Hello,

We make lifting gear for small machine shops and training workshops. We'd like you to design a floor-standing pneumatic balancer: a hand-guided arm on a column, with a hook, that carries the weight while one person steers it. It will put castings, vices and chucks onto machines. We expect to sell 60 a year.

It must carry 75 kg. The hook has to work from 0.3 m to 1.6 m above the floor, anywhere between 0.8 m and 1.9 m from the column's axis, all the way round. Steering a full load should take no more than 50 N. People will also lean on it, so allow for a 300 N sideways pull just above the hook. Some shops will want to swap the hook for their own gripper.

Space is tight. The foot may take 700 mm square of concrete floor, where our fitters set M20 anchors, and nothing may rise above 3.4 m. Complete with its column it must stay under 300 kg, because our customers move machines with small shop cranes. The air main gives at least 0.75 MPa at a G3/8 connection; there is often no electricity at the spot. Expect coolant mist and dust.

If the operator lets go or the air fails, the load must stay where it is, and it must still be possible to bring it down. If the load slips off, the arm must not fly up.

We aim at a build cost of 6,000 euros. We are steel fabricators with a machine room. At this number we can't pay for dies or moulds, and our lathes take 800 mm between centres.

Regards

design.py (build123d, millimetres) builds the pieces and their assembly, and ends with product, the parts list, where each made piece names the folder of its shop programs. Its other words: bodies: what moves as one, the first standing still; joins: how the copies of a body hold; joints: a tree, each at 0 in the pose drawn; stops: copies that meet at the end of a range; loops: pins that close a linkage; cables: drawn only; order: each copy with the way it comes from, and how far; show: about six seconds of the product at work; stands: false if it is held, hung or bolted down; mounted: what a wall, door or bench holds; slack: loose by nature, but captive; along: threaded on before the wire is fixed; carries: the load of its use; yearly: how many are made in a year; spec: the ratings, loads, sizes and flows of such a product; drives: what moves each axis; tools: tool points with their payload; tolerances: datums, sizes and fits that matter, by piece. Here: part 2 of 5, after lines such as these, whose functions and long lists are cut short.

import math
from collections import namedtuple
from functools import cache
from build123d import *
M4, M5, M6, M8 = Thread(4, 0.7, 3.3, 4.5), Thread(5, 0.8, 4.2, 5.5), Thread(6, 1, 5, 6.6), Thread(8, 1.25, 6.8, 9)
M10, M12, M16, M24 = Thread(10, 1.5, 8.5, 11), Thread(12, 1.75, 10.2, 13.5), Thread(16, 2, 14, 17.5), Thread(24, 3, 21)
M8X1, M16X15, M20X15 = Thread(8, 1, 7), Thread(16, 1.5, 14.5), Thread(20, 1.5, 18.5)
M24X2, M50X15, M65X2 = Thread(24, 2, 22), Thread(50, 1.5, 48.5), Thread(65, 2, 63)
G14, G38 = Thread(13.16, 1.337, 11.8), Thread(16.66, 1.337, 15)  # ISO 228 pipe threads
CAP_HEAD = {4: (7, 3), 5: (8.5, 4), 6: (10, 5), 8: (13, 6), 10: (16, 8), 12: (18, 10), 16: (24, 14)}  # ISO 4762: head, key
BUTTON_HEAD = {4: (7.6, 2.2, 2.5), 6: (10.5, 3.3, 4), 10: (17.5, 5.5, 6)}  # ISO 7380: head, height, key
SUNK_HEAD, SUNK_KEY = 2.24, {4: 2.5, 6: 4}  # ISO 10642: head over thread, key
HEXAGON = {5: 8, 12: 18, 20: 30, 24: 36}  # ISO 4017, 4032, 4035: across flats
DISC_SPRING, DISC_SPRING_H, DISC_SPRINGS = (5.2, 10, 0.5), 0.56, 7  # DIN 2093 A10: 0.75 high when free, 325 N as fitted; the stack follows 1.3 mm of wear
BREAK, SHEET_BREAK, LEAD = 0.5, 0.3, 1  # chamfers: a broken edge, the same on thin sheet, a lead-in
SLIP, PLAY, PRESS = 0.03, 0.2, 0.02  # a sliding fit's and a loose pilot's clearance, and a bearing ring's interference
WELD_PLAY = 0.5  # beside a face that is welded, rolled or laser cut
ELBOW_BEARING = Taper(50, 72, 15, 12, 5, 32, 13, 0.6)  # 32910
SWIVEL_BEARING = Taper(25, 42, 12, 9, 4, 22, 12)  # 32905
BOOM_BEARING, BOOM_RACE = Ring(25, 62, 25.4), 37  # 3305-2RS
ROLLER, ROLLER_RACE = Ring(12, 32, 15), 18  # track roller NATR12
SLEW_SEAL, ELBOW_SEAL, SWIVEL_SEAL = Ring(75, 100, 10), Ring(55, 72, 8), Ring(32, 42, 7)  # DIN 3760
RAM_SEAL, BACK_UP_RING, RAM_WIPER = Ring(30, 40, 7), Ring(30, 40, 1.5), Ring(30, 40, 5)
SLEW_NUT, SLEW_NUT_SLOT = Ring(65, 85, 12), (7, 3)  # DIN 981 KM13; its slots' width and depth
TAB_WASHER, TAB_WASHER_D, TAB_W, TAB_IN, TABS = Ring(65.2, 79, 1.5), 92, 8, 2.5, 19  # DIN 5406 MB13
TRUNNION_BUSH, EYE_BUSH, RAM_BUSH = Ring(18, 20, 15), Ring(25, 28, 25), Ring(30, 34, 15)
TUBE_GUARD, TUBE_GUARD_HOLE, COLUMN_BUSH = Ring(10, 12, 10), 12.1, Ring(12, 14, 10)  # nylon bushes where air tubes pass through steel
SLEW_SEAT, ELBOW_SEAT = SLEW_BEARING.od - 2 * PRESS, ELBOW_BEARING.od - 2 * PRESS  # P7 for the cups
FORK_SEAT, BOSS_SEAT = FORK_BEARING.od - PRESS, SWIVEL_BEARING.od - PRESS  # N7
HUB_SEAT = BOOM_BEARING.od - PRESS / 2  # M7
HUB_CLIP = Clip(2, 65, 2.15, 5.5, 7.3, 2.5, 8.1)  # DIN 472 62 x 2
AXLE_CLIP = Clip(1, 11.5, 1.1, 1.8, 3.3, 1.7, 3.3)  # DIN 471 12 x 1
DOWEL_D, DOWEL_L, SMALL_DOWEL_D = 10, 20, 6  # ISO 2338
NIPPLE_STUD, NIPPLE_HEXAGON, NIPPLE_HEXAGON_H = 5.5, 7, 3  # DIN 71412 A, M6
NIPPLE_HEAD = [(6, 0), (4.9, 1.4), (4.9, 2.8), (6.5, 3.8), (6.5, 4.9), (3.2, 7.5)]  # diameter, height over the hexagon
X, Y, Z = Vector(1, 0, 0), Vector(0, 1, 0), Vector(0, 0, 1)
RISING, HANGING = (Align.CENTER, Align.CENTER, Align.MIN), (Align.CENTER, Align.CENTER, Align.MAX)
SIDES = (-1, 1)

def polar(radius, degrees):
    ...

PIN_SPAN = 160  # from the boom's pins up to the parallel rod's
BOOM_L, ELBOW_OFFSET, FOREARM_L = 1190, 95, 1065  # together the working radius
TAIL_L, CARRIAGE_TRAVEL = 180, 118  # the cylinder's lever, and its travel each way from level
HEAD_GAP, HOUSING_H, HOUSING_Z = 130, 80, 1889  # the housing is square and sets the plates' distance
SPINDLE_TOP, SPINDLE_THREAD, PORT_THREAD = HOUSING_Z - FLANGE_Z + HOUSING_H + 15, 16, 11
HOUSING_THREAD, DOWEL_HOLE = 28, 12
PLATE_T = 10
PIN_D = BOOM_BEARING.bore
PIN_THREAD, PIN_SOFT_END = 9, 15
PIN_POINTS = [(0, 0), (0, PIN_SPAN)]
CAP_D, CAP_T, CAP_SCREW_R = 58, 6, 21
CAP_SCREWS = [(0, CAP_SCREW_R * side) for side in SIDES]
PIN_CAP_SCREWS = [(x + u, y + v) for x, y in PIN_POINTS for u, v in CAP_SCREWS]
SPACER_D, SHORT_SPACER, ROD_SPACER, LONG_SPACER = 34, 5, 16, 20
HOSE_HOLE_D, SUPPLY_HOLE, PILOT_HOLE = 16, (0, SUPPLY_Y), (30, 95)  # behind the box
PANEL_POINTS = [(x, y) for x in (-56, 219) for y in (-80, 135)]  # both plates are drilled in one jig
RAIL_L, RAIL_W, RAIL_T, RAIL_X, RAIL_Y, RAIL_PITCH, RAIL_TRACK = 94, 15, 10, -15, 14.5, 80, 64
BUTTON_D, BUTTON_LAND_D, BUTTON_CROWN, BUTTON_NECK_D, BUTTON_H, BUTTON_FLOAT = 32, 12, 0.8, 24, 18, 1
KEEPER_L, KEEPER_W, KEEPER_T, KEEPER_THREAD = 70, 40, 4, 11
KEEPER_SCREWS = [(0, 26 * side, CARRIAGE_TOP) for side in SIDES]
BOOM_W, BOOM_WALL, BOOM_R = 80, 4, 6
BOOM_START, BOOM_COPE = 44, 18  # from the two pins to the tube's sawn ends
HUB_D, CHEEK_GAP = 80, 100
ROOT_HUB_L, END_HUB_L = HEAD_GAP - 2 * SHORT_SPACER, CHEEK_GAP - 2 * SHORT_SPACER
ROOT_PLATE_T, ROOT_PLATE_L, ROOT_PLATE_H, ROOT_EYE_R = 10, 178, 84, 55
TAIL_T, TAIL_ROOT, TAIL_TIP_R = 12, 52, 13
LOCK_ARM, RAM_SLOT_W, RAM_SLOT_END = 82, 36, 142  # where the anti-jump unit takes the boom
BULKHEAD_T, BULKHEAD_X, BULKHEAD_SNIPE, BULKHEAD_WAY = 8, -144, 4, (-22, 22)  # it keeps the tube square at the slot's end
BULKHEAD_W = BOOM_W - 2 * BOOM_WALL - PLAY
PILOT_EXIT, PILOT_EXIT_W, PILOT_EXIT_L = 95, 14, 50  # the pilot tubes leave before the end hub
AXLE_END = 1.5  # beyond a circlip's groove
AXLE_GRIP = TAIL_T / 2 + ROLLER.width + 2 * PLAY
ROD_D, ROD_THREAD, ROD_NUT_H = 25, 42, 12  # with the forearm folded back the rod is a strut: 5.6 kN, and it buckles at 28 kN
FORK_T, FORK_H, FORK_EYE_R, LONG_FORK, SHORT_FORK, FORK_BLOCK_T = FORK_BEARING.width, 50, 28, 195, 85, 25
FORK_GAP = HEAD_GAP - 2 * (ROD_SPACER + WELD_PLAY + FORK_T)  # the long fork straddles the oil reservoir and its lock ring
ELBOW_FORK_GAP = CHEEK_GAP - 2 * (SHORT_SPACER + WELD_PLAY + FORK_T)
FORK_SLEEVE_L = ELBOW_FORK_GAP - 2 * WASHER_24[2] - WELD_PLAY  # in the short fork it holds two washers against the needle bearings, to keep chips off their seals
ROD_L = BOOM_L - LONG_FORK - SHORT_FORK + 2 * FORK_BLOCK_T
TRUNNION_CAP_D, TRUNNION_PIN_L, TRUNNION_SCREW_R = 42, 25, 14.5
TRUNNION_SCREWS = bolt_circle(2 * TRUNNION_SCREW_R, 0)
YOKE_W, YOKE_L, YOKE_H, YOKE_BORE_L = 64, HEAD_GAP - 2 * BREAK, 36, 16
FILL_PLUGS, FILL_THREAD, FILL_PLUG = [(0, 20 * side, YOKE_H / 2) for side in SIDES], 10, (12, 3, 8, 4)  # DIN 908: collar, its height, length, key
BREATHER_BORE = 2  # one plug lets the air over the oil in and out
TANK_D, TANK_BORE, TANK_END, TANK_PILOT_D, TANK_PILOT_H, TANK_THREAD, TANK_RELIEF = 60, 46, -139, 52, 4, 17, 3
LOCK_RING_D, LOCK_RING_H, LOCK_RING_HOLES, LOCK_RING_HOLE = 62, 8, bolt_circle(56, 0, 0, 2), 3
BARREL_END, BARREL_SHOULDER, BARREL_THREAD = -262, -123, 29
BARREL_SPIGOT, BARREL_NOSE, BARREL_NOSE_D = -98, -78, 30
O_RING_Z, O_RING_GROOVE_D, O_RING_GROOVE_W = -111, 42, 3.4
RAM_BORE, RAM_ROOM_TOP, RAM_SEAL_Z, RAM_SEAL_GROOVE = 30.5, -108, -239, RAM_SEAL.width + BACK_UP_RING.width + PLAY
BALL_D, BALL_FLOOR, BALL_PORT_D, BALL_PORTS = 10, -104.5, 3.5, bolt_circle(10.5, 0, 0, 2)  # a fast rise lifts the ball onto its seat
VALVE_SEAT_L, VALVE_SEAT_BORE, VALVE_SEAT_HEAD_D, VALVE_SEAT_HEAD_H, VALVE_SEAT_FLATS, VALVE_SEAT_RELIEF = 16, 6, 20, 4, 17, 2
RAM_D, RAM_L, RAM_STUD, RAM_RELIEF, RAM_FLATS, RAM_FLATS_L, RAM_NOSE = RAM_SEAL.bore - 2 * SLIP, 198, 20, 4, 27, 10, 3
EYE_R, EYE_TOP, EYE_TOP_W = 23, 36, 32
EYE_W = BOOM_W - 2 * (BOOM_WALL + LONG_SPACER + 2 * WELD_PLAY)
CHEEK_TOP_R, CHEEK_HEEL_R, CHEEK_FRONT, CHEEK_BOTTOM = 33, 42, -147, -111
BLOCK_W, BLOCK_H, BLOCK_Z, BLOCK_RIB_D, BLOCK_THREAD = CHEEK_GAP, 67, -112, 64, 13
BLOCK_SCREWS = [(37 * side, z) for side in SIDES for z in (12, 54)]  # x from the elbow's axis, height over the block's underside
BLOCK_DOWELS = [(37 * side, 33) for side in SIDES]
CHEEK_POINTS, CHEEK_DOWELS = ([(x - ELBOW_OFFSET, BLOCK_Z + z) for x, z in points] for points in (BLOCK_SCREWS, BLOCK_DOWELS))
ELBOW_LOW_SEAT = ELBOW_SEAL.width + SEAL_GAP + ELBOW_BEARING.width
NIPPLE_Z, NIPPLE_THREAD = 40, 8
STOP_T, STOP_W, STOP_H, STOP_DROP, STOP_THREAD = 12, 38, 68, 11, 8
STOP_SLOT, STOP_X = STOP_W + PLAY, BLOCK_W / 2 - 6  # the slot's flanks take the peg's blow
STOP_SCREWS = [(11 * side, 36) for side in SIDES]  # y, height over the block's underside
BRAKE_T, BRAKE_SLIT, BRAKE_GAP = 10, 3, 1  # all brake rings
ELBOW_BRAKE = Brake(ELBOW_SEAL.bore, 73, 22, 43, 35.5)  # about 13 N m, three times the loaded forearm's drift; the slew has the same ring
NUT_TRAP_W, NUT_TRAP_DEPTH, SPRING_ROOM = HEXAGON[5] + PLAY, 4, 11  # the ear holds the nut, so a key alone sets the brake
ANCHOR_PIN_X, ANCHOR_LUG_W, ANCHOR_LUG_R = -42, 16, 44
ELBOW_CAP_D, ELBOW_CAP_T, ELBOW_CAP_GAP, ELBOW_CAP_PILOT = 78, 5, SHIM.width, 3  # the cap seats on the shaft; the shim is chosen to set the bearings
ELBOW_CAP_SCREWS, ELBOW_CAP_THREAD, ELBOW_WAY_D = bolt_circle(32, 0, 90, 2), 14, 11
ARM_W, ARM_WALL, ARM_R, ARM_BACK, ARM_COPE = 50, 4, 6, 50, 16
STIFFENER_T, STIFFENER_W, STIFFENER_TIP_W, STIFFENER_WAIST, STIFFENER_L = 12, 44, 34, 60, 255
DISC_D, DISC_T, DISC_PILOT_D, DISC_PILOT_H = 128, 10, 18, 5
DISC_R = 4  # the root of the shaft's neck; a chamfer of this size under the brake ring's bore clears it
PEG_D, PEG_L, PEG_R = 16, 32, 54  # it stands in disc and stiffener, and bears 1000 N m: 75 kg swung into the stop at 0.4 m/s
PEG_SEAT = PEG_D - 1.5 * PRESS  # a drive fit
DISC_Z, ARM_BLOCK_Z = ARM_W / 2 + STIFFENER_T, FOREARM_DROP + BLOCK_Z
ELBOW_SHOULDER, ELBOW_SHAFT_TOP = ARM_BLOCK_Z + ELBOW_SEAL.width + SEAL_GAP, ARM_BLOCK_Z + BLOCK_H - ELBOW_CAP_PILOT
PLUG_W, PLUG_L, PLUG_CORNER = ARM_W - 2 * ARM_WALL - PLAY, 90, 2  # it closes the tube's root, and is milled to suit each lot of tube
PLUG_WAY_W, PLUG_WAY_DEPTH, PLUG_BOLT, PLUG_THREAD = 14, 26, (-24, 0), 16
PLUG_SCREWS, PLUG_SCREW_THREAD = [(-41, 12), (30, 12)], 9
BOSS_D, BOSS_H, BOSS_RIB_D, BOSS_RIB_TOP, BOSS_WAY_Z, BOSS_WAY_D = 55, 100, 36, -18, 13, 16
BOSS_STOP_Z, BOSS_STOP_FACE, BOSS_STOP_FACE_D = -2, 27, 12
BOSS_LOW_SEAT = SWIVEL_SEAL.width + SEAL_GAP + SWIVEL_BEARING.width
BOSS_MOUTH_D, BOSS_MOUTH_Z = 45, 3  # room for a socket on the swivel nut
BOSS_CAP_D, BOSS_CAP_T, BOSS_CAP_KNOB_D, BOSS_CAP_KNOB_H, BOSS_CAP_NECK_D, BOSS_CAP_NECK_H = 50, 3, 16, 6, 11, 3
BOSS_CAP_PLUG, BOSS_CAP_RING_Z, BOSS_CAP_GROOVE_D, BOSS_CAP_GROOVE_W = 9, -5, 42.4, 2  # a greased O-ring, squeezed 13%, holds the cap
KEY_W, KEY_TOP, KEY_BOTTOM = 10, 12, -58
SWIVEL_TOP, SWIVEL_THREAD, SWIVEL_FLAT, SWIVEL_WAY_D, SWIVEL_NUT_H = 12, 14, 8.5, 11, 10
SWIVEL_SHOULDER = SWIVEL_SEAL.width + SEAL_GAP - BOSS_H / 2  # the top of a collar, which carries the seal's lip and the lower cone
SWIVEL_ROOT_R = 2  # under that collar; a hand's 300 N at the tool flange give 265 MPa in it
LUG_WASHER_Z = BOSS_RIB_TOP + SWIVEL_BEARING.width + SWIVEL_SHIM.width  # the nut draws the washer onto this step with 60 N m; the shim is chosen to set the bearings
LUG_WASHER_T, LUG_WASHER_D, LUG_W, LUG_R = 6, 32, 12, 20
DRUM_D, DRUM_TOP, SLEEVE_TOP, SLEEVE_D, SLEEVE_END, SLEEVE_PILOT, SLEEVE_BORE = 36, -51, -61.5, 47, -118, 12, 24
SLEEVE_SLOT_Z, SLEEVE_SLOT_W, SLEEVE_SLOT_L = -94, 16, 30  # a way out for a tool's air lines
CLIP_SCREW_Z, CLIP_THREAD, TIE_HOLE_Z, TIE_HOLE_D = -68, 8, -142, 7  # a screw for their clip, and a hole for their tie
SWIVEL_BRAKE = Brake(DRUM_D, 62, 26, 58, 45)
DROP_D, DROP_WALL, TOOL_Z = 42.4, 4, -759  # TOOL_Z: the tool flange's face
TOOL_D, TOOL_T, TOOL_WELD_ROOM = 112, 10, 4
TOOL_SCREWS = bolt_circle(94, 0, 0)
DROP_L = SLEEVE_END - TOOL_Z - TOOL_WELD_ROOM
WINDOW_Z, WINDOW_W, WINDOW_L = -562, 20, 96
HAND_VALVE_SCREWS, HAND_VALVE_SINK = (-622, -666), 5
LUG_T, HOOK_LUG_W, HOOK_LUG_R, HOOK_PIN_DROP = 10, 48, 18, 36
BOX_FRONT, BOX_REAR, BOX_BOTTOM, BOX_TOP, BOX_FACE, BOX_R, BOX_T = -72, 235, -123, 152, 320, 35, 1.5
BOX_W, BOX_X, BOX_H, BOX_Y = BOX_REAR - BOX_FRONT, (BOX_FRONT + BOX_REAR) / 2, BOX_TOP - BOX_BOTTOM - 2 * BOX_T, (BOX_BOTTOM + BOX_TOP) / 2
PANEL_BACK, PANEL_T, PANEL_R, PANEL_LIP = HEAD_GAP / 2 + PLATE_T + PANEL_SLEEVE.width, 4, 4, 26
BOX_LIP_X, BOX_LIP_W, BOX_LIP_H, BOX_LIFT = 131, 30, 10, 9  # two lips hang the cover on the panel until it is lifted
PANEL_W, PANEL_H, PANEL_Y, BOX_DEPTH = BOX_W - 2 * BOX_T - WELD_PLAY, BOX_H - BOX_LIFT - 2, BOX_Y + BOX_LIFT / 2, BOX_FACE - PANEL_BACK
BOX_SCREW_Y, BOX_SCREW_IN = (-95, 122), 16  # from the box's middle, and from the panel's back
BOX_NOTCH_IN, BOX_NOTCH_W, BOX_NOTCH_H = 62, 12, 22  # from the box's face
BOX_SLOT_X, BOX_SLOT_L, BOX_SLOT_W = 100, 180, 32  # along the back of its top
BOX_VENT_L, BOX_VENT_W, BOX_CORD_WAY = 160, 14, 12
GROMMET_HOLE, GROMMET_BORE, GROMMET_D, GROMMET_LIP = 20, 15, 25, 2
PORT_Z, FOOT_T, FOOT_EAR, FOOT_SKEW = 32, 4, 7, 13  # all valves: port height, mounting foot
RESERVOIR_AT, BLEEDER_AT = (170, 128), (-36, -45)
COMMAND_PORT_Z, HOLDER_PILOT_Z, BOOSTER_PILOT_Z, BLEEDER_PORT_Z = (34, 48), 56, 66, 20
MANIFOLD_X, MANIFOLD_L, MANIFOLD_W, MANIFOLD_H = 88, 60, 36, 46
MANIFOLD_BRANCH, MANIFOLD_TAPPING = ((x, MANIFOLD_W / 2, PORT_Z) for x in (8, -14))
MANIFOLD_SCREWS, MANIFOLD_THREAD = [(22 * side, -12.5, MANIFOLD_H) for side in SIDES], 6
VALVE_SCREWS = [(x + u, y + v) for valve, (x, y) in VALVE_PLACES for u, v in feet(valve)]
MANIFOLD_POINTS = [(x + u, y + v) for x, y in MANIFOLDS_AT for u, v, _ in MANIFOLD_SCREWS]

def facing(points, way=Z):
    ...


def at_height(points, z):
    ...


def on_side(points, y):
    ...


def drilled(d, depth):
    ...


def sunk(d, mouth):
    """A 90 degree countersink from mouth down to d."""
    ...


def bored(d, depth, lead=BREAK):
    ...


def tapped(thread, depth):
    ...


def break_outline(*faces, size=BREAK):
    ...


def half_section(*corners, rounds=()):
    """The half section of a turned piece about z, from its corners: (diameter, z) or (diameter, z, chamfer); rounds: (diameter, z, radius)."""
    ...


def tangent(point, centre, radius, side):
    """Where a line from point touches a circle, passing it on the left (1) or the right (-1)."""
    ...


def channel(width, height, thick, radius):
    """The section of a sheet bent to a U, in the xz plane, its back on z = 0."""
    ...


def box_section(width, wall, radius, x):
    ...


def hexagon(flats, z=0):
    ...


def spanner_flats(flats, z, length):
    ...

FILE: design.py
def make_keeper_plate():
    with BuildPart() as plate:
        with BuildSketch():
            SlotOverall(KEEPER_L, KEEPER_W, rotation=90)
            Circle(BUTTON_NECK_D / 2 + BUTTON_FLOAT, mode=Mode.SUBTRACT)
        extrude(amount=KEEPER_T)
        with facing(at_height(KEEPER_SCREWS, KEEPER_T)):
            drilled(M6.clear, KEEPER_T)
    return plate.part


def make_guide_rail():
    with BuildPart() as rail:
        Box(RAIL_L, RAIL_W, RAIL_T, align=RISING)
        with facing([(side * RAIL_PITCH / 2, 0, RAIL_T) for side in SIDES]):
            drilled(M5.d, RAIL_T)
    return rail.part


# ================================================================ pins
def pivot_pin(length):
    """Faced to the measured width of what it passes through, so that both caps seat."""
    with BuildPart() as pin:
        Cylinder((PIN_D - SLIP) / 2, length)
        chamfer(pin.edges().filter_by(GeomType.CIRCLE), LEAD)
        for side in SIDES:
            with facing([(0, 0, side * length / 2)], side * Z):
                tapped(M6, PIN_THREAD)
    return pin.part


def make_head_pin():
    return pivot_pin(HEAD_GAP + 2 * PLATE_T)


def make_elbow_pin():
    return pivot_pin(CHEEK_GAP + 2 * PLATE_T)


def make_ram_pin():
    return pivot_pin(BOOM_W + 2 * ROOT_PLATE_T)


def make_pin_cap():
    with BuildPart() as cap:
        Cylinder(CAP_D / 2, CAP_T, align=RISING)
        chamfer(cap.edges().group_by(Axis.Z)[-1], BREAK)
        with facing(at_height([(0, 0), *CAP_SCREWS], CAP_T)):
            drilled(M6.clear, CAP_T)
            sunk(M6.clear, SUNK_HEAD * M6.d)
    return cap.part


def pin_spacer(length):
    with BuildPart() as spacer:
        revolve(half_section((PIN_D + PLAY, 0, BREAK), (SPACER_D, 0, BREAK), (SPACER_D, length, BREAK), (PIN_D + PLAY, length, BREAK)), Axis.Z)
    return spacer.part


def make_short_spacer():
    return pin_spacer(SHORT_SPACER)


def make_rod_spacer():
    return pin_spacer(ROD_SPACER)


def make_long_spacer():
    return pin_spacer(LONG_SPACER)


def make_root_sleeve():
    """Between the inner rings of a hub's two bearings."""
    return pin_spacer(ROOT_HUB_L - 2 * BOOM_BEARING.width)


def make_end_sleeve():
    return pin_spacer(END_HUB_L - 2 * BOOM_BEARING.width)


def make_fork_sleeve():
    return pin_spacer(FORK_SLEEVE_L)


def make_axle():
    """Carries the tail's rollers; the hook hangs on another."""
    d, groove_end = ROLLER.bore - SLIP, AXLE_GRIP + AXLE_CLIP.slot
    with BuildPart() as axle:
        revolve(half_section((0, 0), (d, 0), (d, AXLE_GRIP), (AXLE_CLIP.groove, AXLE_GRIP), (AXLE_CLIP.groove, groove_end), (d, groove_end),
                             (d, groove_end + AXLE_END, BREAK), (0, groove_end + AXLE_END)), Axis.Z)
        mirror(about=Plane.XY)
    return axle.part


# ================================================================ boom and parallel rod
def make_boom_tube():
    with BuildPart() as tube:
        extrude(box_section(BOOM_W, BOOM_WALL, BOOM_R, -BOOM_START), BOOM_START + BOOM_COPE - BOOM_L)
        break_outline(tube.faces().sort_by(Axis.X)[0])
        with BuildSketch(Plane.XZ):
            with Locations((-BOOM_L, 0)):
                Circle(HUB_D / 2)
            with Locations((-LOCK_ARM, 0)):
                Circle(PIN_D / 2)
        extrude(amount=BOOM_W / 2, both=True, mode=Mode.SUBTRACT)
        with BuildSketch(Plane.XY.offset(BOOM_W / 2)):
            SlotOverall(2 * RAM_SLOT_END, RAM_SLOT_W)
            with Locations((PILOT_EXIT - BOOM_L, 0)):
                SlotOverall(PILOT_EXIT_L, PILOT_EXIT_W)
        extrude(amount=-BOOM_WALL, mode=Mode.SUBTRACT)
        chamfer(tube.faces().filter_by(Plane.XY).sort_by(Axis.Z)[-1].inner_wires()[0].edges(), LEAD)  # the pilot tubes pass over this edge
        chamfer(tube.faces().filter_by(Plane.XY).sort_by(Axis.Z)[-1].edges().filter_by_position(Axis.X, -RAM_SLOT_END - LEAD, -BOOM_START - LEAD), BREAK)
    return tube.part


def make_boom_bulkhead():
    with BuildPart() as bulkhead:
        with BuildSketch() as outline:
            Rectangle(BULKHEAD_W, BULKHEAD_W)
            chamfer(outline.vertices(), BULKHEAD_SNIPE)
        extrude(amount=BULKHEAD_T)
        with facing(at_height([BULKHEAD_WAY], BULKHEAD_T)):
            drilled(TUBE_GUARD_HOLE, BULKHEAD_T)
    return bulkhead.part


def boom_hub(length):
    """One bore right through; two circlips are the bearings' shoulders."""
    bore, groove = HUB_SEAT, length / 2 - BOOM_BEARING.width
    with BuildPart() as hub:
        revolve(half_section((bore, 0), (HUB_D, 0), (HUB_D, length / 2, LEAD), (bore, length / 2, LEAD), (bore, groove - HUB_CLIP.thick + HUB_CLIP.slot),
                             (HUB_CLIP.groove, groove - HUB_CLIP.thick + HUB_CLIP.slot), (HUB_CLIP.groove, groove - HUB_CLIP.thick), (bore, groove - HUB_CLIP.thick)), Axis.Z)
        mirror(about=Plane.XY)
    return hub.part


def make_root_hub():
    return boom_hub(ROOT_HUB_L)


def make_end_hub():
    return boom_hub(END_HUB_L)


def make_root_plate():
    with BuildPart() as plate:
        with BuildSketch():
            x, y = tangent((-LOCK_ARM, ROOT_PLATE_H / 2), (0, 0), ROOT_EYE_R, 1)
            flank = [(x, y), (-LOCK_ARM, ROOT_PLATE_H / 2), (-ROOT_PLATE_L, ROOT_PLATE_H / 2)]
            with BuildLine():
                Polyline(*flank, *[(u, -v) for u, v in flank[::-1]])
                ThreePointArc((x, -y), (ROOT_EYE_R, 0), (x, y))
            make_face()
            Circle(HUB_D / 2 + PLAY, mode=Mode.SUBTRACT)
        extrude(amount=ROOT_PLATE_T)
        with facing([(-LOCK_ARM, 0, ROOT_PLATE_T)]):
            bored(PIN_D, ROOT_PLATE_T)
        with facing([(x - LOCK_ARM, y, ROOT_PLATE_T) for x, y in CAP_SCREWS]):
            drilled(M6.d, ROOT_PLATE_T)
    return plate.part


def make_boom_tail():
    with BuildPart() as tail:
        with BuildSketch():
            x, y = tangent((0, TAIL_ROOT), (TAIL_L, 0), TAIL_TIP_R, 1)
            with BuildLine():
                Polyline((x, y), (0, TAIL_ROOT), (0, -TAIL_ROOT), (x, -y))
                ThreePointArc((x, -y), (TAIL_L + TAIL_TIP_R, 0), (x, y))
            make_face()
            Circle(HUB_D / 2, mode=Mode.SUBTRACT)
        extrude(amount=TAIL_T)
        with facing([(TAIL_L, 0, TAIL_T)]):
            bored(ROLLER.bore, TAIL_T)
    return tail.part


def fork_plate(length):
    with BuildPart() as plate:
        with BuildSketch():
            Circle(FORK_EYE_R)
            Rectangle(length, FORK_H, align=(Align.MIN, Align.CENTER))
        extrude(amount=FORK_T)
        with facing([(0, 0, FORK_T)]):
            bored(FORK_SEAT, FORK_T)
    return plate.part


def make_long_fork_plate():
    return fork_plate(LONG_FORK)


def make_short_fork_plate():
    return fork_plate(SHORT_FORK)


def fork_block(size, gap):
    with BuildPart() as block:
        Box(FORK_H, gap, FORK_BLOCK_T, align=HANGING)
        drilled(size.d, FORK_BLOCK_T)
    return block.part


def make_fine_fork_block():
    return fork_block(M24X2, FORK_GAP)


def make_coarse_fork_block():
    return fork_block(M24, ELBOW_FORK_GAP)


def make_parallel_rod():
    """Fine thread at the head, coarse at the elbow: one turn of the rod, in place, moves the forks by 1 mm and tilts the forearm by a third of a degree."""
    with BuildPart() as rod:
        revolve(half_section((0, 0), (M24.d, 0, LEAD), (M24.d, ROD_THREAD), (ROD_D, ROD_THREAD), (ROD_D, ROD_L - ROD_THREAD), (M24.d, ROD_L - ROD_THREAD),
                             (M24.d, ROD_L, LEAD), (0, ROD_L)), Axis.Z)
    return rod.part


# ================================================================ anti-jump unit
def make_trunnion_pin():
    d = TRUNNION_BUSH.bore - SLIP
    with BuildPart() as pin:
        revolve(half_section((0, -TRUNNION_PIN_L), (d, -TRUNNION_PIN_L, LEAD), (d, 0), (TRUNNION_CAP_D, 0), (TRUNNION_CAP_D, CAP_T, BREAK), (0, CAP_T)), Axis.Z)
        with facing(at_height(TRUNNION_SCREWS, CAP_T)):
            drilled(M4.clear, CAP_T)
            sunk(M4.clear, SUNK_HEAD * M4.d)
    return pin.part


def make_trunnion_block():
    with BuildPart() as block:
        Box(YOKE_W, YOKE_L, YOKE_H)
        with facing([(0, 0, -YOKE_H / 2)], -Z):
            bored(TANK_PILOT_D, TANK_PILOT_H + BREAK)
        with facing(FILL_PLUGS):
            drilled(M8X1.d, FILL_THREAD)
            drilled(M8X1.core, YOKE_H)
        for side in SIDES:
            with facing([(0, side * YOKE_L / 2, 0)], side * Y):
                bored(TRUNNION_BUSH.od, YOKE_BORE_L)
    return block.part


def make_oil_reservoir():
    top, pilot, thread_end, relief = -YOKE_H / 2, TANK_PILOT_D - PLAY, TANK_END + TANK_THREAD, M50X15.d + BREAK
    with BuildPart() as tank:
        revolve(half_section((M50X15.d, TANK_END), (TANK_D, TANK_END, BREAK), (TANK_D, top, LEAD), (pilot, top), (pilot, top + TANK_PILOT_H, BREAK), (TANK_BORE, top + TANK_PILOT_H),
                             (TANK_BORE, thread_end + TANK_RELIEF, LEAD), (relief, thread_end + TANK_RELIEF), (relief, thread_end), (M50X15.d, thread_end)), Axis.Z)
    return tank.part


def make_lock_ring():
    with BuildPart() as ring:
        revolve(half_section((M50X15.d, 0), (LOCK_RING_D, 0, BREAK), (LOCK_RING_D, LOCK_RING_H, BREAK), (M50X15.d, LOCK_RING_H)), Axis.Z)
        with facing(at_height(LOCK_RING_HOLES, LOCK_RING_H)):  # for a pin spanner
            drilled(LOCK_RING_HOLE, LOCK_RING_H)
    return ring.part


def make_pressure_tube():
    spigot, low, high = TANK_BORE - 2 * SLIP, O_RING_Z - O_RING_GROOVE_W / 2, O_RING_Z + O_RING_GROOVE_W / 2
    wiper_end, seal_end = BARREL_END + RAM_WIPER.width, RAM_SEAL_Z + RAM_SEAL_GROOVE
    bush_end = wiper_end + RAM_BUSH.width
    with BuildPart() as tube:
        revolve(half_section((RAM_WIPER.od, BARREL_END, BREAK), (M50X15.d, BARREL_END, LEAD), (M50X15.d, BARREL_SHOULDER, LEAD), (spigot, BARREL_SHOULDER),
                             (spigot, low), (O_RING_GROOVE_D, low), (O_RING_GROOVE_D, high), (spigot, high), (spigot, BARREL_SPIGOT, LEAD),
                             (BARREL_NOSE_D, BARREL_SPIGOT + 2 * LEAD), (BARREL_NOSE_D, BARREL_NOSE, BREAK), (0, BARREL_NOSE), (0, RAM_ROOM_TOP), (RAM_BORE, RAM_ROOM_TOP),
                             (RAM_BORE, seal_end), (RAM_SEAL.od, seal_end), (RAM_SEAL.od, RAM_SEAL_Z), (RAM_BORE, RAM_SEAL_Z), (RAM_BORE, bush_end), (RAM_BUSH.od, bush_end),
                             (RAM_BUSH.od, wiper_end, BREAK), (RAM_WIPER.od, wiper_end)), Axis.Z)
        with facing([(0, 0, BARREL_NOSE)]):
            drilled(M16X15.d, VALVE_SEAT_L + LEAD)
            drilled(M16X15.core, BARREL_NOSE - BALL_FLOOR)
        with facing(at_height(BALL_PORTS, BALL_FLOOR)):  # the resting ball leaves these open
            drilled(BALL_PORT_D, BALL_FLOOR - RAM_ROOM_TOP)
    return tube.part


def make_valve_seat():
    neck = M16X15.d - 1.5 * M16X15.pitch
    with BuildPart() as seat:
        revolve(half_section((VALVE_SEAT_BORE, -VALVE_SEAT_L, BREAK), (M16X15.d, -VALVE_SEAT_L, LEAD), (M16X15.d, -VALVE_SEAT_RELIEF), (neck, -VALVE_SEAT_RELIEF), (neck, 0),
                             (VALVE_SEAT_HEAD_D, 0), (VALVE_SEAT_HEAD_D, VALVE_SEAT_HEAD_H), (VALVE_SEAT_BORE, VALVE_SEAT_HEAD_H)), Axis.Z)
        Box(2 * VALVE_SEAT_HEAD_D, VALVE_SEAT_FLATS, 2 * VALVE_SEAT_L, mode=Mode.INTERSECT)
    return seat.part


def make_ram():
    neck = M16.d - 1.5 * M16.pitch
    with BuildPart() as ram:
        revolve(half_section((0, -RAM_STUD), (M16.d, -RAM_STUD, 1.5 * LEAD), (M16.d, -RAM_RELIEF), (neck, -RAM_RELIEF), (neck, 0), (RAM_D, 0, BREAK),
                             (RAM_D, RAM_L - RAM_NOSE), (RAM_D - 2 * LEAD, RAM_L), (0, RAM_L)), Axis.Z)
        spanner_flats(RAM_FLATS, 0, RAM_FLATS_L)
    return ram.part


def make_ram_eye():
    with BuildPart() as eye:
        with BuildSketch():
            x, y = tangent((EYE_TOP_W / 2, EYE_TOP), (0, 0), EYE_R, 1)
            with BuildLine():
                Polyline((x, y), (EYE_TOP_W / 2, EYE_TOP), (-EYE_TOP_W / 2, EYE_TOP), (-x, y))
                ThreePointArc((-x, y), (0, -EYE_R), (x, y))
            make_face()
        extrude(amount=EYE_W / 2, both=True)
        with facing([(0, 0, EYE_W / 2)]):
            bored(EYE_BUSH.od, EYE_W)
        with facing([(0, EYE_TOP, 0)], Y):
            drilled(M16.d, EYE_TOP)
    return eye.part


# ================================================================ elbow
def make_elbow_cheek():
    brow, heel, top = (CHEEK_FRONT, BLOCK_Z + BLOCK_H), (BLOCK_W / 2 - ELBOW_OFFSET, CHEEK_BOTTOM), (0, PIN_SPAN)
    lean = math.degrees(math.asin((CHEEK_HEEL_R - CHEEK_TOP_R) / PIN_SPAN))
    back_low, back_high = polar(CHEEK_HEEL_R, lean), tuple(Vector(top) + polar(CHEEK_TOP_R, lean))[:2]
    under, front = tangent(heel, (0, 0), CHEEK_HEEL_R, -1), tangent(brow, top, CHEEK_TOP_R, 1)
    with BuildPart() as cheek:
        with BuildSketch():
            with BuildLine():
                Polyline(front, brow, (CHEEK_FRONT, CHEEK_BOTTOM), heel, under)
                RadiusArc(under, back_low, -CHEEK_HEEL_R)
                Line(back_low, back_high)
                RadiusArc(back_high, front, -CHEEK_TOP_R)
            make_face()
        extrude(amount=PLATE_T)
        break_outline(*cheek.faces().filter_by(Plane.XY))
        for points, d in ((PIN_POINTS, PIN_D), (CHEEK_DOWELS, DOWEL_D)):
            with facing(at_height(points, PLATE_T)):
                bored(d, PLATE_T)
        for points, d in ((PIN_CAP_SCREWS, M6.d), (CHEEK_POINTS, M10.clear)):
            with facing(at_height(points, PLATE_T)):
                drilled(d, PLATE_T)
    return cheek.part

def make_elbow_block():
    with BuildPart() as block:
        Box(BLOCK_W, BLOCK_W, BLOCK_H, align=RISING)
        chamfer(block.edges(), BREAK)
        with facing([(0, 0, BLOCK_H)]):
            drilled(BLOCK_RIB_D, BLOCK_H)
            bored(ELBOW_SEAT, ELBOW_BEARING.width, LEAD)
        with facing([(0, 0, 0)], -Z):
            bored(ELBOW_SEAT, ELBOW_LOW_SEAT, LEAD)
        for side in SIDES:
            with facing(on_side(BLOCK_SCREWS, side * BLOCK_W / 2), side * Y):
                tapped(M10, BLOCK_THREAD)
            with facing(on_side(BLOCK_DOWELS, side * BLOCK_W / 2), side * Y):
                bored(DOWEL_D, DOWEL_HOLE)
        with facing([(ANCHOR_PIN_X, 0, 0)], -Z):
            bored(SMALL_DOWEL_D, DOWEL_HOLE)
        with facing([(-BLOCK_W / 2, 0, NIPPLE_Z)], -X):
            drilled(M6.d, NIPPLE_THREAD)
            drilled(M6.core, BLOCK_W / 2)
        with Locations((STOP_X, 0, 0)):
            Box(STOP_T, STOP_SLOT, BLOCK_H, align=(Align.MIN, Align.CENTER, Align.MIN), mode=Mode.SUBTRACT)
        with facing([(STOP_X, y, z) for y, z in STOP_SCREWS], X):
            tapped(M6, STOP_THREAD)
    return block.part


def slit_ring(size, bore):
    with BuildSketch() as outline:
        Circle(size.od / 2)
        Rectangle(size.ear_l, size.ear_w, align=(Align.MIN, Align.CENTER))
        Circle(bore / 2, mode=Mode.SUBTRACT)
        Rectangle(size.ear_l, BRAKE_SLIT, align=(Align.MIN, Align.CENTER), mode=Mode.SUBTRACT)
    return outline.sketch


def ear_face(size, side):
    return size.screw_x, side * size.ear_w / 2, BRAKE_T / 2


def make_elbow_brake_ring(bore=ELBOW_BRAKE.bore):
    """A sprung screw draws it onto its shaft; a pin in the housing stands in its forked lug."""
    size, foot = ELBOW_BRAKE, (Align.CENTER, Align.MAX)
    with BuildPart() as ring:
        with BuildSketch():
            with Locations((-ANCHOR_LUG_R, 0)):
                Rectangle(ANCHOR_LUG_R - (size.od + bore) / 4, ANCHOR_LUG_W, align=(Align.MIN, Align.CENTER))
            add(slit_ring(size, bore))
            with Locations((ANCHOR_PIN_X - SMALL_DOWEL_D, 0)):
                SlotCenterToCenter(2 * SMALL_DOWEL_D + LEAD, SMALL_DOWEL_D + WELD_PLAY, mode=Mode.SUBTRACT)
            with Locations((size.screw_x, -size.ear_w / 2)):
                Rectangle(2 * (size.ear_l - size.screw_x), NUT_TRAP_DEPTH, align=foot)
                Rectangle(NUT_TRAP_W, size.ear_w, align=foot, mode=Mode.SUBTRACT)
            with Locations((size.screw_x, size.ear_w)):
                Rectangle(SPRING_ROOM, size.ear_w, mode=Mode.SUBTRACT)
        extrude(amount=BRAKE_T)
        with facing([(0, 0, 0)], -Z):
            sunk(bore, bore + 2 * DISC_R)
        with facing([ear_face(size, 1)], Y):
            drilled(M5.clear, size.ear_w)
    return ring.part


def make_elbow_stop():
    with BuildPart() as stop:
        with BuildSketch():
            with Locations((0, -STOP_DROP)):
                Rectangle(STOP_W, STOP_H, align=(Align.CENTER, Align.MIN))
        extrude(amount=STOP_T)
        with facing(at_height(STOP_SCREWS, STOP_T)):
            drilled(M6.clear, STOP_T)
    return stop.part


def make_elbow_cap():
    pilot, top = ELBOW_BEARING.bore - PLAY, ELBOW_CAP_GAP + ELBOW_CAP_T
    with BuildPart() as cap:
        revolve(half_section((TUBE_GUARD_HOLE, -ELBOW_CAP_PILOT), (pilot, -ELBOW_CAP_PILOT, BREAK), (pilot, ELBOW_CAP_GAP),
                             (ELBOW_CAP_D, ELBOW_CAP_GAP), (ELBOW_CAP_D, top, BREAK), (TUBE_GUARD_HOLE, top, BREAK)), Axis.Z)
        with facing(at_height(ELBOW_CAP_SCREWS, top)):
            drilled(M10.clear, top + ELBOW_CAP_PILOT)
    return cap.part


# ================================================================ forearm
def make_elbow_shaft():
    """Hollow for the pilot tubes; its disc carries the stop peg."""
    pilot, neck, seat, foot, top = DISC_PILOT_D - 2 * PLAY, ELBOW_SEAL.bore, ELBOW_BEARING.bore + PRESS, DISC_Z - DISC_PILOT_H, DISC_Z + DISC_T
    with BuildPart() as shaft:
        revolve(half_section((ELBOW_WAY_D, foot, BREAK), (pilot, foot, BREAK), (pilot, DISC_Z), (DISC_D, DISC_Z, BREAK), (DISC_D, top, BREAK), (neck, top),
                             (neck, ELBOW_SHOULDER, BREAK), (seat, ELBOW_SHOULDER), (seat, ELBOW_SHAFT_TOP, LEAD), (ELBOW_WAY_D, ELBOW_SHAFT_TOP),
                             rounds=[(neck, top, DISC_R), (seat, ELBOW_SHOULDER, ELBOW_BEARING.corner)]), Axis.Z)
        with facing(at_height(ELBOW_CAP_SCREWS, ELBOW_SHAFT_TOP)):
            tapped(M10, ELBOW_CAP_THREAD)
        with facing([(PEG_R, 0, top)]):
            bored(PEG_SEAT, DISC_T)
    return shaft.part


def make_stiffener():
    with BuildPart() as stiffener:
        with BuildSketch():
            edge = [(-ARM_BACK, STIFFENER_W / 2), (STIFFENER_WAIST, STIFFENER_W / 2), (STIFFENER_L, STIFFENER_TIP_W / 2)]
            Polygon(*[(x, -y) for x, y in edge], *edge[::-1], align=None)
            Circle(DISC_PILOT_D / 2, mode=Mode.SUBTRACT)
        extrude(amount=STIFFENER_T)
        break_outline(stiffener.faces().sort_by(Axis.Z)[-1])
        with facing([(PEG_R, 0, STIFFENER_T)]):
            drilled(PEG_SEAT, STIFFENER_T)
    return stiffener.part


def make_forearm_tube():
    with BuildPart() as tube:
        extrude(box_section(ARM_W, ARM_WALL, ARM_R, -ARM_BACK), ARM_BACK + FOREARM_L - ARM_COPE)
        chamfer(tube.faces().sort_by(Axis.X)[0].edges(), BREAK)
        with Locations((FOREARM_L, 0, 0)):
            Cylinder(BOSS_D / 2, ARM_W, mode=Mode.SUBTRACT)
        with facing([(0, 0, ARM_W / 2)]):
            drilled(TUBE_GUARD_HOLE, ARM_WALL)
        for points, size in (([PLUG_BOLT], M10), (PLUG_SCREWS, M6)):
            with facing(on_side(points, ARM_W / 2), Y):
                drilled(size.clear, ARM_W)
    return tube.part


def make_forearm_plug():
    with BuildPart() as plug:
        with Locations((PLUG_L / 2 - ARM_BACK, 0, 0)):
            Box(PLUG_L, PLUG_W, PLUG_W)
        chamfer(plug.edges().filter_by(Axis.X), PLUG_CORNER)
        with BuildSketch(Plane.XY.offset(PLUG_W / 2)):  # the pilot tubes turn forward here
            SlotCenterPoint((PLUG_L / 2, 0), (0, 0), PLUG_WAY_W)
        extrude(amount=-PLUG_WAY_DEPTH, mode=Mode.SUBTRACT)
        for side in SIDES:
            with facing(on_side([PLUG_BOLT], side * PLUG_W / 2), side * Y):
                drilled(M10.core, PLUG_W / 2)
                drilled(M10.d, PLUG_THREAD)
            with facing(on_side(PLUG_SCREWS, side * PLUG_W / 2), side * Y):
                tapped(M6, PLUG_SCREW_THREAD)
    return plug.part


def make_tip_boss():
    bore, rib_bottom = BOSS_SEAT, BOSS_LOW_SEAT - BOSS_H / 2
    with BuildPart() as boss:
        revolve(half_section((bore, -BOSS_H / 2, LEAD), (BOSS_D, -BOSS_H / 2, BREAK), (BOSS_D, BOSS_H / 2, BREAK), (BOSS_MOUTH_D, BOSS_H / 2, LEAD),
                             (BOSS_MOUTH_D, BOSS_MOUTH_Z), (bore, BOSS_MOUTH_Z, LEAD), (bore, BOSS_RIB_TOP), (BOSS_RIB_D, BOSS_RIB_TOP), (BOSS_RIB_D, rib_bottom), (bore, rib_bottom)), Axis.Z)
        with facing([(-BOSS_D / 2, 0, BOSS_WAY_Z)], -X):
            drilled(BOSS_WAY_D, BOSS_D / 2)
        with facing([(0, BOSS_D / 2, BOSS_STOP_Z)], Y):
            drilled(M6.d, BOSS_D / 2)
            drilled(BOSS_STOP_FACE_D, BOSS_D / 2 - BOSS_STOP_FACE)
    return boss.part


def make_key_bar():
    with BuildPart() as bar:
        Box(KEY_W, KEY_W, KEY_TOP - KEY_BOTTOM, align=RISING)
    return bar.part


def make_boss_cap():
    """Its knob is undercut for two fingers, and its rim for a blade."""
    plug, groove, neck, top = BOSS_MOUTH_D - PLAY, BOSS_CAP_GROOVE_D, BOSS_CAP_T + BOSS_CAP_NECK_H, BOSS_CAP_T + BOSS_CAP_KNOB_H
    low, high = (BOSS_CAP_RING_Z + side * BOSS_CAP_GROOVE_W / 2 for side in SIDES)
    with BuildPart() as cap:
        revolve(half_section((0, -BOSS_CAP_PLUG), (plug, -BOSS_CAP_PLUG, LEAD), (plug, low), (groove, low), (groove, high), (plug, high), (plug, 0), (BOSS_CAP_D, 0, LEAD),
                             (BOSS_CAP_D, BOSS_CAP_T, BREAK), (BOSS_CAP_NECK_D, BOSS_CAP_T), (BOSS_CAP_NECK_D, neck), (BOSS_CAP_KNOB_D, neck), (BOSS_CAP_KNOB_D, top, LEAD), (0, top)), Axis.Z)
    return cap.part


# ================================================================ swivel, drop tube and hook
def rear_slot(z, width, length):
    with BuildSketch(Plane.YZ) as slot:
        with Locations((0, z)):
            SlotOverall(length, width, rotation=90)
    return slot.sketch


def make_swivel_shaft():
    seat, pilot, foot = SWIVEL_BEARING.bore + PRESS / 2, DROP_D - 2 * DROP_WALL - WELD_PLAY, SLEEVE_END - SLEEVE_PILOT
    with BuildPart() as shaft:
        revolve(half_section((SLEEVE_BORE, foot, BREAK), (pilot, foot, LEAD), (pilot, SLEEVE_END), (SLEEVE_D, SLEEVE_END, BREAK), (SLEEVE_D, SLEEVE_TOP, BREAK), (DRUM_D, SLEEVE_TOP),
                             (DRUM_D, DRUM_TOP, BREAK), (seat, DRUM_TOP), (seat, LUG_WASHER_Z, BREAK), (M20X15.d, LUG_WASHER_Z), (M20X15.d, SWIVEL_TOP, LEAD),
                             (SWIVEL_WAY_D, SWIVEL_TOP, LEAD), (SWIVEL_WAY_D, SLEEVE_TOP - SLEEVE_PILOT), (SLEEVE_BORE, SLEEVE_TOP - SLEEVE_PILOT),
                             rounds=[(seat, DRUM_TOP, SWIVEL_ROOT_R)]), Axis.Z)
        with Locations((0, SWIVEL_FLAT, LUG_WASHER_Z)):  # the flat turns the stop washer
            Box(seat, seat, seat, align=(Align.CENTER, Align.MIN, Align.MIN), mode=Mode.SUBTRACT)
        extrude(rear_slot(SLEEVE_SLOT_Z, SLEEVE_SLOT_W, SLEEVE_SLOT_L), -SLEEVE_D / 2, mode=Mode.SUBTRACT)
        with facing([(-SLEEVE_D / 2, 0, CLIP_SCREW_Z)], -X):
            tapped(M5, CLIP_THREAD)
    return shaft.part


def make_swivel_collar():
    """Its chamfer clears the shaft's root radius, which the cone's own corner would not."""
    bore, length = SWIVEL_BEARING.bore + 2 * SLIP, SWIVEL_SHOULDER - DRUM_TOP
    with BuildPart() as collar:
        revolve(half_section((bore, 0, SWIVEL_ROOT_R), (SWIVEL_SEAL.bore, 0), (SWIVEL_SEAL.bore, length, BREAK), (bore, length, BREAK)), Axis.Z)
    return collar.part


def make_stop_washer():
    with BuildPart() as washer:
        with BuildSketch():
            Circle(LUG_WASHER_D / 2)
            Rectangle(LUG_W, LUG_R, align=(Align.CENTER, Align.MAX))
            Circle(LUG_R, mode=Mode.INTERSECT)
            Circle((M20X15.d + PLAY) / 2, mode=Mode.SUBTRACT)
            with Locations((0, SWIVEL_FLAT + PLAY / 2)):
                Rectangle(LUG_W, (LUG_WASHER_D - M20X15.d) / 2, align=(Align.CENTER, Align.MIN))
        extrude(amount=LUG_WASHER_T)
    return washer.part


def make_brake_ring(bore=SWIVEL_BRAKE.bore):
    """A screw and wave washer draw it onto the swivel shaft; the key bar stands in its slit."""
    with BuildPart() as ring:
        with BuildSketch():
            add(slit_ring(SWIVEL_BRAKE, bore))
            with Locations(((BOSS_D + KEY_W) / 2, 0)):
                Rectangle(KEY_W + LEAD, KEY_W + LEAD, mode=Mode.SUBTRACT)
        extrude(amount=BRAKE_T)
        with facing([ear_face(SWIVEL_BRAKE, 1)], Y):
            drilled(M5.clear, SWIVEL_BRAKE.ear_w)
    return ring.part


def make_drop_tube():
    with BuildPart() as tube:
        with BuildSketch(Plane.XY.offset(SLEEVE_END)):
            Circle(DROP_D / 2)
            Circle(DROP_D / 2 - DROP_WALL, mode=Mode.SUBTRACT)
        extrude(amount=-DROP_L)
        extrude(rear_slot(WINDOW_Z, WINDOW_W, WINDOW_L), -DROP_D / 2, mode=Mode.SUBTRACT)
        chamfer(tube.faces().sort_by(SortBy.AREA)[-1].inner_wires()[0].edges(), BREAK)
        with facing([(-DROP_D / 2, 0, TIE_HOLE_Z)], -X):
            drilled(TIE_HOLE_D, 2 * DROP_WALL)
        with facing([(-DROP_D / 2, 0, z) for z in HAND_VALVE_SCREWS], -X):
            drilled(M4.d, 2 * DROP_WALL)
    return tube.part


def make_tool_flange():
    with BuildPart() as flange:
        with BuildSketch():
            Circle(TOOL_D / 2)
            Circle(DROP_D / 2 + PLAY, mode=Mode.SUBTRACT)
            with Locations(*TOOL_SCREWS):
                Circle(M8.clear / 2, mode=Mode.SUBTRACT)
        extrude(amount=TOOL_T)
    return flange.part


def make_hook_flange():
    with BuildPart() as flange:
        Cylinder(TOOL_D / 2, TOOL_T, align=RISING)
        with facing(at_height(TOOL_SCREWS, TOOL_T)):
            drilled(M8.d, TOOL_T)
    return flange.part


def make_hook_lug():
    with BuildPart() as lug:
        with BuildSketch():
            x, y = tangent((HOOK_LUG_W / 2, HOOK_PIN_DROP), (0, 0), HOOK_LUG_R, 1)
            with BuildLine():
                Polyline((x, y), (HOOK_LUG_W / 2, HOOK_PIN_DROP), (-HOOK_LUG_W / 2, HOOK_PIN_DROP), (-x, y))
                ThreePointArc((-x, y), (0, -HOOK_LUG_R), (x, y))
            make_face()
        extrude(amount=LUG_T)
        with facing([(0, 0, LUG_T)]):
            bored(ROLLER.bore, LUG_T)
    return lug.part


# ================================================================ control box
def make_valve_panel():
    """Its origin is the middle of its back."""
    with BuildPart() as panel:
        extrude(channel(PANEL_W, PANEL_LIP, PANEL_T, PANEL_R), PANEL_H / 2, both=True)
        break_outline(*panel.faces().filter_by(Plane.XZ))
        for points, d in ((PANEL_POINTS, M6.clear), ([SUPPLY_HOLE, PILOT_HOLE], GROMMET_HOLE), (VALVE_SCREWS + MANIFOLD_POINTS, M4.d)):
            with facing([(x - BOX_X, y - PANEL_Y, PANEL_T) for x, y in points]):
                drilled(d, PANEL_T)
        for side in SIDES:
            with facing([(side * PANEL_W / 2, y + BOX_Y - PANEL_Y, BOX_SCREW_IN) for y in BOX_SCREW_Y], side * X):
                drilled(M4.d, PANEL_T)
    return panel.part


def make_box_cover():
    """Its face lies on z = 0; x points to the head's front."""
    with BuildPart() as cover:
        extrude(channel(BOX_W, BOX_DEPTH, BOX_T, BOX_R - BOX_T), BOX_H / 2, both=True)
        with facing([(BOX_W / 2, y, BOX_DEPTH - BOX_SCREW_IN) for y in BOX_SCREW_Y], X):
            drilled(M4.clear, BOX_W)
        with BuildSketch(Plane.YZ.offset(BOX_W / 2)):  # a way out for a tool's air line
            with Locations((-BOX_H / 2, BOX_NOTCH_IN)):
                SlotOverall(2 * BOX_NOTCH_H, BOX_NOTCH_W)
        extrude(amount=-BOX_T, mode=Mode.SUBTRACT)
    return cover.part


def cover_outline():
    with BuildSketch() as outline:
        Rectangle(BOX_W, BOX_DEPTH, align=(Align.CENTER, Align.MAX))
        fillet(outline.vertices().group_by(Axis.Y)[0], BOX_R)
    return outline.sketch


def make_cover_end():
    """The box's floor: exhaust air leaves by its notch, and the lowering valve's cord by its slot."""
    with BuildPart() as end:
        with BuildSketch():
            add(cover_outline())
            RectangleRounded(BOX_VENT_L, 2 * BOX_VENT_W, PANEL_R, mode=Mode.SUBTRACT)
            with Locations((BLEEDER_AT[0] - BOX_X, 0)):
                SlotCenterToCenter(2 * (PANEL_T + BLEEDER_PORT_Z), BOX_CORD_WAY, rotation=90, mode=Mode.SUBTRACT)
        extrude(amount=BOX_T)
        break_outline(end.faces().sort_by(Axis.Z)[0], size=SHEET_BREAK)
    return end.part


def cover_top_outline():
    """The cylinder's tube stands free in its slot."""
    with BuildSketch() as outline:
        add(cover_outline())
        with Locations((BOX_X - BOX_SLOT_X, 0)):
            RectangleRounded(BOX_SLOT_L, 2 * BOX_SLOT_W, PANEL_R, mode=Mode.SUBTRACT)
    return outline.sketch


def free_edges(face):
    """All edges of the box's top but the two at its back, which carry the lips."""
    return face.edges().sort_by(Axis.Y)[:-2]


def make_cover_top():
    """Its outside lies on z = 0; x points to the head's front. Two lips reach down behind the panel."""
    with BuildPart() as top:
        extrude(cover_top_outline(), BOX_T)
        chamfer(free_edges(top.faces().sort_by(Axis.Z)[0]), SHEET_BREAK)
        with BuildSketch(*[Plane.YZ.offset(side * BOX_LIP_X) for side in SIDES]):
            with Locations((0, BOX_LIP_H)):
                RectangleRounded(5 * BOX_T, 2 * BOX_LIP_H, 2 * BOX_T)
                RectangleRounded(3 * BOX_T, 2 * (BOX_LIP_H - BOX_T), BOX_T, mode=Mode.SUBTRACT)
            Rectangle(BOX_LIP_H, BOX_LIP_H, align=Align.MIN, mode=Mode.INTERSECT)
        extrude(amount=BOX_LIP_W / 2, both=True)
    return top.part


def make_manifold():
    """One gallery joins a G1/4 port in each end, a G1/4 branch and an M5 tapping."""
    with BuildPart() as manifold:
        Box(MANIFOLD_L, MANIFOLD_W, MANIFOLD_H, align=RISING)
        for side in SIDES:
            with facing([(side * MANIFOLD_L / 2, 0, PORT_Z)], side * X):
                drilled(G14.core, MANIFOLD_L / 2)
                drilled(G14.d, PORT_THREAD)
        with facing([MANIFOLD_BRANCH], Y):
            tapped(G14, PORT_THREAD)
        with facing([MANIFOLD_TAPPING], Y):
            drilled(M5.core, MANIFOLD_W / 2)
            drilled(M5.d, MANIFOLD_THREAD)
        with facing(MANIFOLD_SCREWS):
            drilled(M4.clear, MANIFOLD_H)
    return manifold.part


# ================================================================ bought: fasteners
def shank(thread, length):
    return half_section((0, 0), (0, -length), (thread.d, -length, min(0.6, 0.1 * thread.d)), (thread.d, 0))


@cache
def make_cap_screw(thread, length):
    head, key = CAP_HEAD[thread.d]
    with BuildPart() as screw:
        revolve(shank(thread, length), Axis.Z)
        revolve(half_section((0, 0), (head, 0), (head, thread.d, 0.1 * thread.d), (0, thread.d)), Axis.Z)
        extrude(hexagon(key, thread.d), -0.55 * thread.d, mode=Mode.SUBTRACT)
    return screw.part


@cache
def make_button_screw(thread, length):
    head, height, key = BUTTON_HEAD[thread.d]
    with BuildPart() as screw:
        revolve(shank(thread, length), Axis.Z)
        with BuildSketch(Plane.XZ):
            with BuildLine():
                Polyline((0.65 * key, height), (0, height), (0, 0), (head / 2, 0), (head / 2, 0.15 * height))
                RadiusArc((head / 2, 0.15 * height), (0.65 * key, height), -0.55 * head)
            make_face()
        revolve(axis=Axis.Z)
        extrude(hexagon(key, height), -0.6 * height, mode=Mode.SUBTRACT)
    return screw.part


@cache
def make_sunk_screw(thread, length):
    with BuildPart() as screw:
        revolve(shank(thread, length), Axis.Z)
        Cone(thread.d / 2, SUNK_HEAD * thread.d / 2, (SUNK_HEAD - 1) * thread.d / 2, align=HANGING)
        extrude(hexagon(SUNK_KEY[thread.d]), -0.42 * thread.d, mode=Mode.SUBTRACT)
    return screw.part


def make_grease_nipple():
    head = [(d, NIPPLE_HEXAGON_H + z) for d, z in NIPPLE_HEAD]
    with BuildPart() as nipple:
        revolve(shank(M6, NIPPLE_STUD), Axis.Z)
        with BuildSketch():
            RegularPolygon(NIPPLE_HEXAGON / 2, 6, major_radius=False, rotation=30)
        extrude(amount=NIPPLE_HEXAGON_H)
        revolve(half_section((0, NIPPLE_HEXAGON_H), *head, (0, head[-1][1])), Axis.Z)
        with facing([(0, 0, -NIPPLE_STUD)], -Z):
            drilled(M6.core / 2, NIPPLE_STUD + NIPPLE_HEXAGON_H)
    return nipple.part


def make_disc_spring():
    bore, od, thick = DISC_SPRING
    with BuildPart() as spring:
        revolve(half_section((od, 0), (od, thick), (bore, DISC_SPRING_H), (bore, DISC_SPRING_H - thick)), Axis.Z)
    return spring.part


def make_nut(thread, height):
    flats = HEXAGON[thread.d]
    with BuildPart() as nut:
        extrude(hexagon(flats), height)
        revolve(half_section((thread.d, 0), (1.16 * flats, 0, 0.07 * flats), (1.16 * flats, height, 0.07 * flats), (thread.d, height)), Axis.Z, mode=Mode.INTERSECT)
    return nut.part


def make_hexagon_bolt(thread, length):
    height = 0.625 * thread.d
    with BuildPart() as bolt:
        add(make_nut(thread, height))
        Cylinder(thread.d / 2, height, align=RISING)
        revolve(shank(thread, length), Axis.Z)
    return bolt.part


def make_plain_ring(bore, od, width):
    with BuildPart() as ring:
        Cylinder(od / 2, width, align=RISING)
        Cylinder(bore / 2, width, align=RISING, mode=Mode.SUBTRACT)
    return ring.part


def make_dowel(d, length=DOWEL_L):
    with BuildPart() as dowel:
        Cylinder(d / 2, length, align=RISING)
        chamfer(dowel.edges().filter_by(GeomType.CIRCLE), d / 10)
    return dowel.part


def make_slotted_nut():
    (bore, od, height), (width, depth) = SLEW_NUT, SLEW_NUT_SLOT
    with BuildPart() as nut:
        revolve(half_section((bore, 0), (od, 0, depth), (od, height, BREAK), (bore, height)), Axis.Z)
        with PolarLocations(od / 2, 4):
            Box(2 * depth, width, height, align=RISING, mode=Mode.SUBTRACT)
    return nut.part


def make_tab_washer():
    """Its inner tab, at +y, lies in the spindle's keyway; the outer tab at +x is bent up into a slot of the nut."""
    (bore, od, thick), (width, depth) = TAB_WASHER, SLEW_NUT_SLOT
    with BuildPart() as washer:
        with BuildSketch():
            Circle(od / 2)
            with Locations(*list(PolarLocations(od / 2, TABS))[1:]):
                Rectangle(TAB_WASHER_D - od, width - LEAD)
            Circle(bore / 2, mode=Mode.SUBTRACT)
            with Locations((0, SLEW_NUT.bore / 2)):
                Rectangle(TAB_W - PLAY, 2 * TAB_IN)
        extrude(amount=thick)
        with Locations((SLEW_NUT.od / 2 - depth, 0, 0)):
            Box(2 * thick, width - LEAD, thick, align=RISING)
        with Locations((SLEW_NUT.od / 2 - depth + thick / 2, 0, 0)):
            Box(thick, width - LEAD, (TAB_WASHER_D - od) / 2, align=(Align.MIN, Align.CENTER, Align.MIN))
    return washer.part


def make_bore_circlip():
    outer = HUB_CLIP.groove / 2
    with BuildPart() as clip:
        with BuildSketch():
            Circle(outer)
            with Locations((0, -0.2 * HUB_CLIP.band)):
                Circle(outer - 0.8 * HUB_CLIP.band, mode=Mode.SUBTRACT)
            with Locations((0, -outer)):
                Rectangle(HUB_CLIP.gap + 4 * HUB_CLIP.hole, 2 * HUB_CLIP.lug)
                Rectangle(HUB_CLIP.gap, outer, mode=Mode.SUBTRACT)
            Circle(outer, mode=Mode.INTERSECT)
            with Locations(*[(side * (HUB_CLIP.gap / 2 + HUB_CLIP.hole), HUB_CLIP.lug - HUB_CLIP.hole - outer) for side in SIDES]):
                Circle(HUB_CLIP.hole / 2, mode=Mode.SUBTRACT)
        extrude(amount=HUB_CLIP.thick)
    return clip.part


def make_shaft_circlip():
    inner = AXLE_CLIP.groove / 2
    with BuildPart() as clip:
        with BuildSketch():
            with Locations((0, 0.2 * AXLE_CLIP.band)):
                Circle(inner + 0.8 * AXLE_CLIP.band)
            Rectangle(AXLE_CLIP.gap + 4 * AXLE_CLIP.hole, inner + AXLE_CLIP.lug, align=(Align.CENTER, Align.MAX))
            Circle(inner + AXLE_CLIP.lug, mode=Mode.INTERSECT)
            Circle(inner, mode=Mode.SUBTRACT)
            Rectangle(AXLE_CLIP.gap, 2 * inner, align=(Align.CENTER, Align.MAX), mode=Mode.SUBTRACT)
            with Locations(*[(side * (AXLE_CLIP.gap / 2 + AXLE_CLIP.hole), -inner - AXLE_CLIP.hole / 2) for side in SIDES]):
                Circle(AXLE_CLIP.hole / 2, mode=Mode.SUBTRACT)
        extrude(amount=AXLE_CLIP.thick)
    return clip.part


def make_fill_plug():
    collar, height, length, key = FILL_PLUG
    with BuildPart() as plug:
        revolve(shank(M8X1, length), Axis.Z)
        revolve(half_section((0, 0), (collar, 0), (collar, height, BREAK), (0, height)), Axis.Z)
        extrude(hexagon(key, height), -key, mode=Mode.SUBTRACT)
    return plug.part


def make_breather_plug():
    with BuildPart() as plug:
        add(make_fill_plug())
        drilled(BREATHER_BORE, FILL_PLUG[2])
    return plug.part


# ================================================================ bought: bearings and seals
def raceway(size, z):
    """The diameter of a taper roller bearing's outer raceway at z over the cup's back."""
    return (size.bore + size.od) / 2 + 1.1 * size.roller + (2 * z - size.width) * math.tan(math.radians(size.angle))


def make_taper_cup(size):
    with BuildPart() as cup:
        revolve(half_section((raceway(size, 0), 0), (size.od, 0, BREAK), (size.od, size.cup_width, BREAK), (raceway(size, size.cup_width), size.cup_width)), Axis.Z)
    return cup.part


@cache
def make_taper_cone(size):
    """The inner ring with its rollers; its back lies at z = width."""
    low, high, across = 0.13 * size.width, 0.81 * size.width, size.roller / math.cos(math.radians(size.angle))
    race_low, race_high = (raceway(size, z) - 2 * across + PLAY for z in (low, high))
    with BuildPart() as cone:
        revolve(half_section((size.bore, 0, BREAK), (race_low + LEAD, 0), (race_low + LEAD, low), (race_low, low), (race_high, high),
                             (race_high + 0.7 * size.roller, high), (race_high + 0.7 * size.roller, size.width), (size.bore, size.width, size.corner)), Axis.Z)
        with PolarLocations((raceway(size, (low + high) / 2) - across - SLIP) / 2, size.rollers):
            with Locations((0, 0, (low + high) / 2)):
                Cylinder(size.roller / 2, 0.9 * (high - low), rotation=(0, size.angle, 0))
    return cone.part


def make_inner_ring(size, race):
    with BuildPart() as ring:
        revolve(half_section((size.bore, 0, BREAK), (race, 0), (race, size.width), (size.bore, size.width, BREAK)), Axis.Z)
    return ring.part


def make_outer_ring(size, race):
    """With its rolling elements and both seals."""
    rim, inside = (size.od + race) / 2 + (size.od - race) / 8, race + 2 * SLIP
    with BuildPart() as ring:
        revolve(half_section((inside, BREAK), (rim, BREAK), (rim, 0), (size.od, 0, BREAK), (size.od, size.width, BREAK), (rim, size.width),
                             (rim, size.width - BREAK), (inside, size.width - BREAK)), Axis.Z)
    return ring.part


def make_roller_tyre():
    with BuildPart() as tyre:
        revolve(half_section((ROLLER_RACE + 2 * SLIP, BREAK), (ROLLER.od, BREAK, BREAK), (ROLLER.od, ROLLER.width - BREAK, BREAK), (ROLLER_RACE + 2 * SLIP, ROLLER.width - BREAK)), Axis.Z)
    return tyre.part
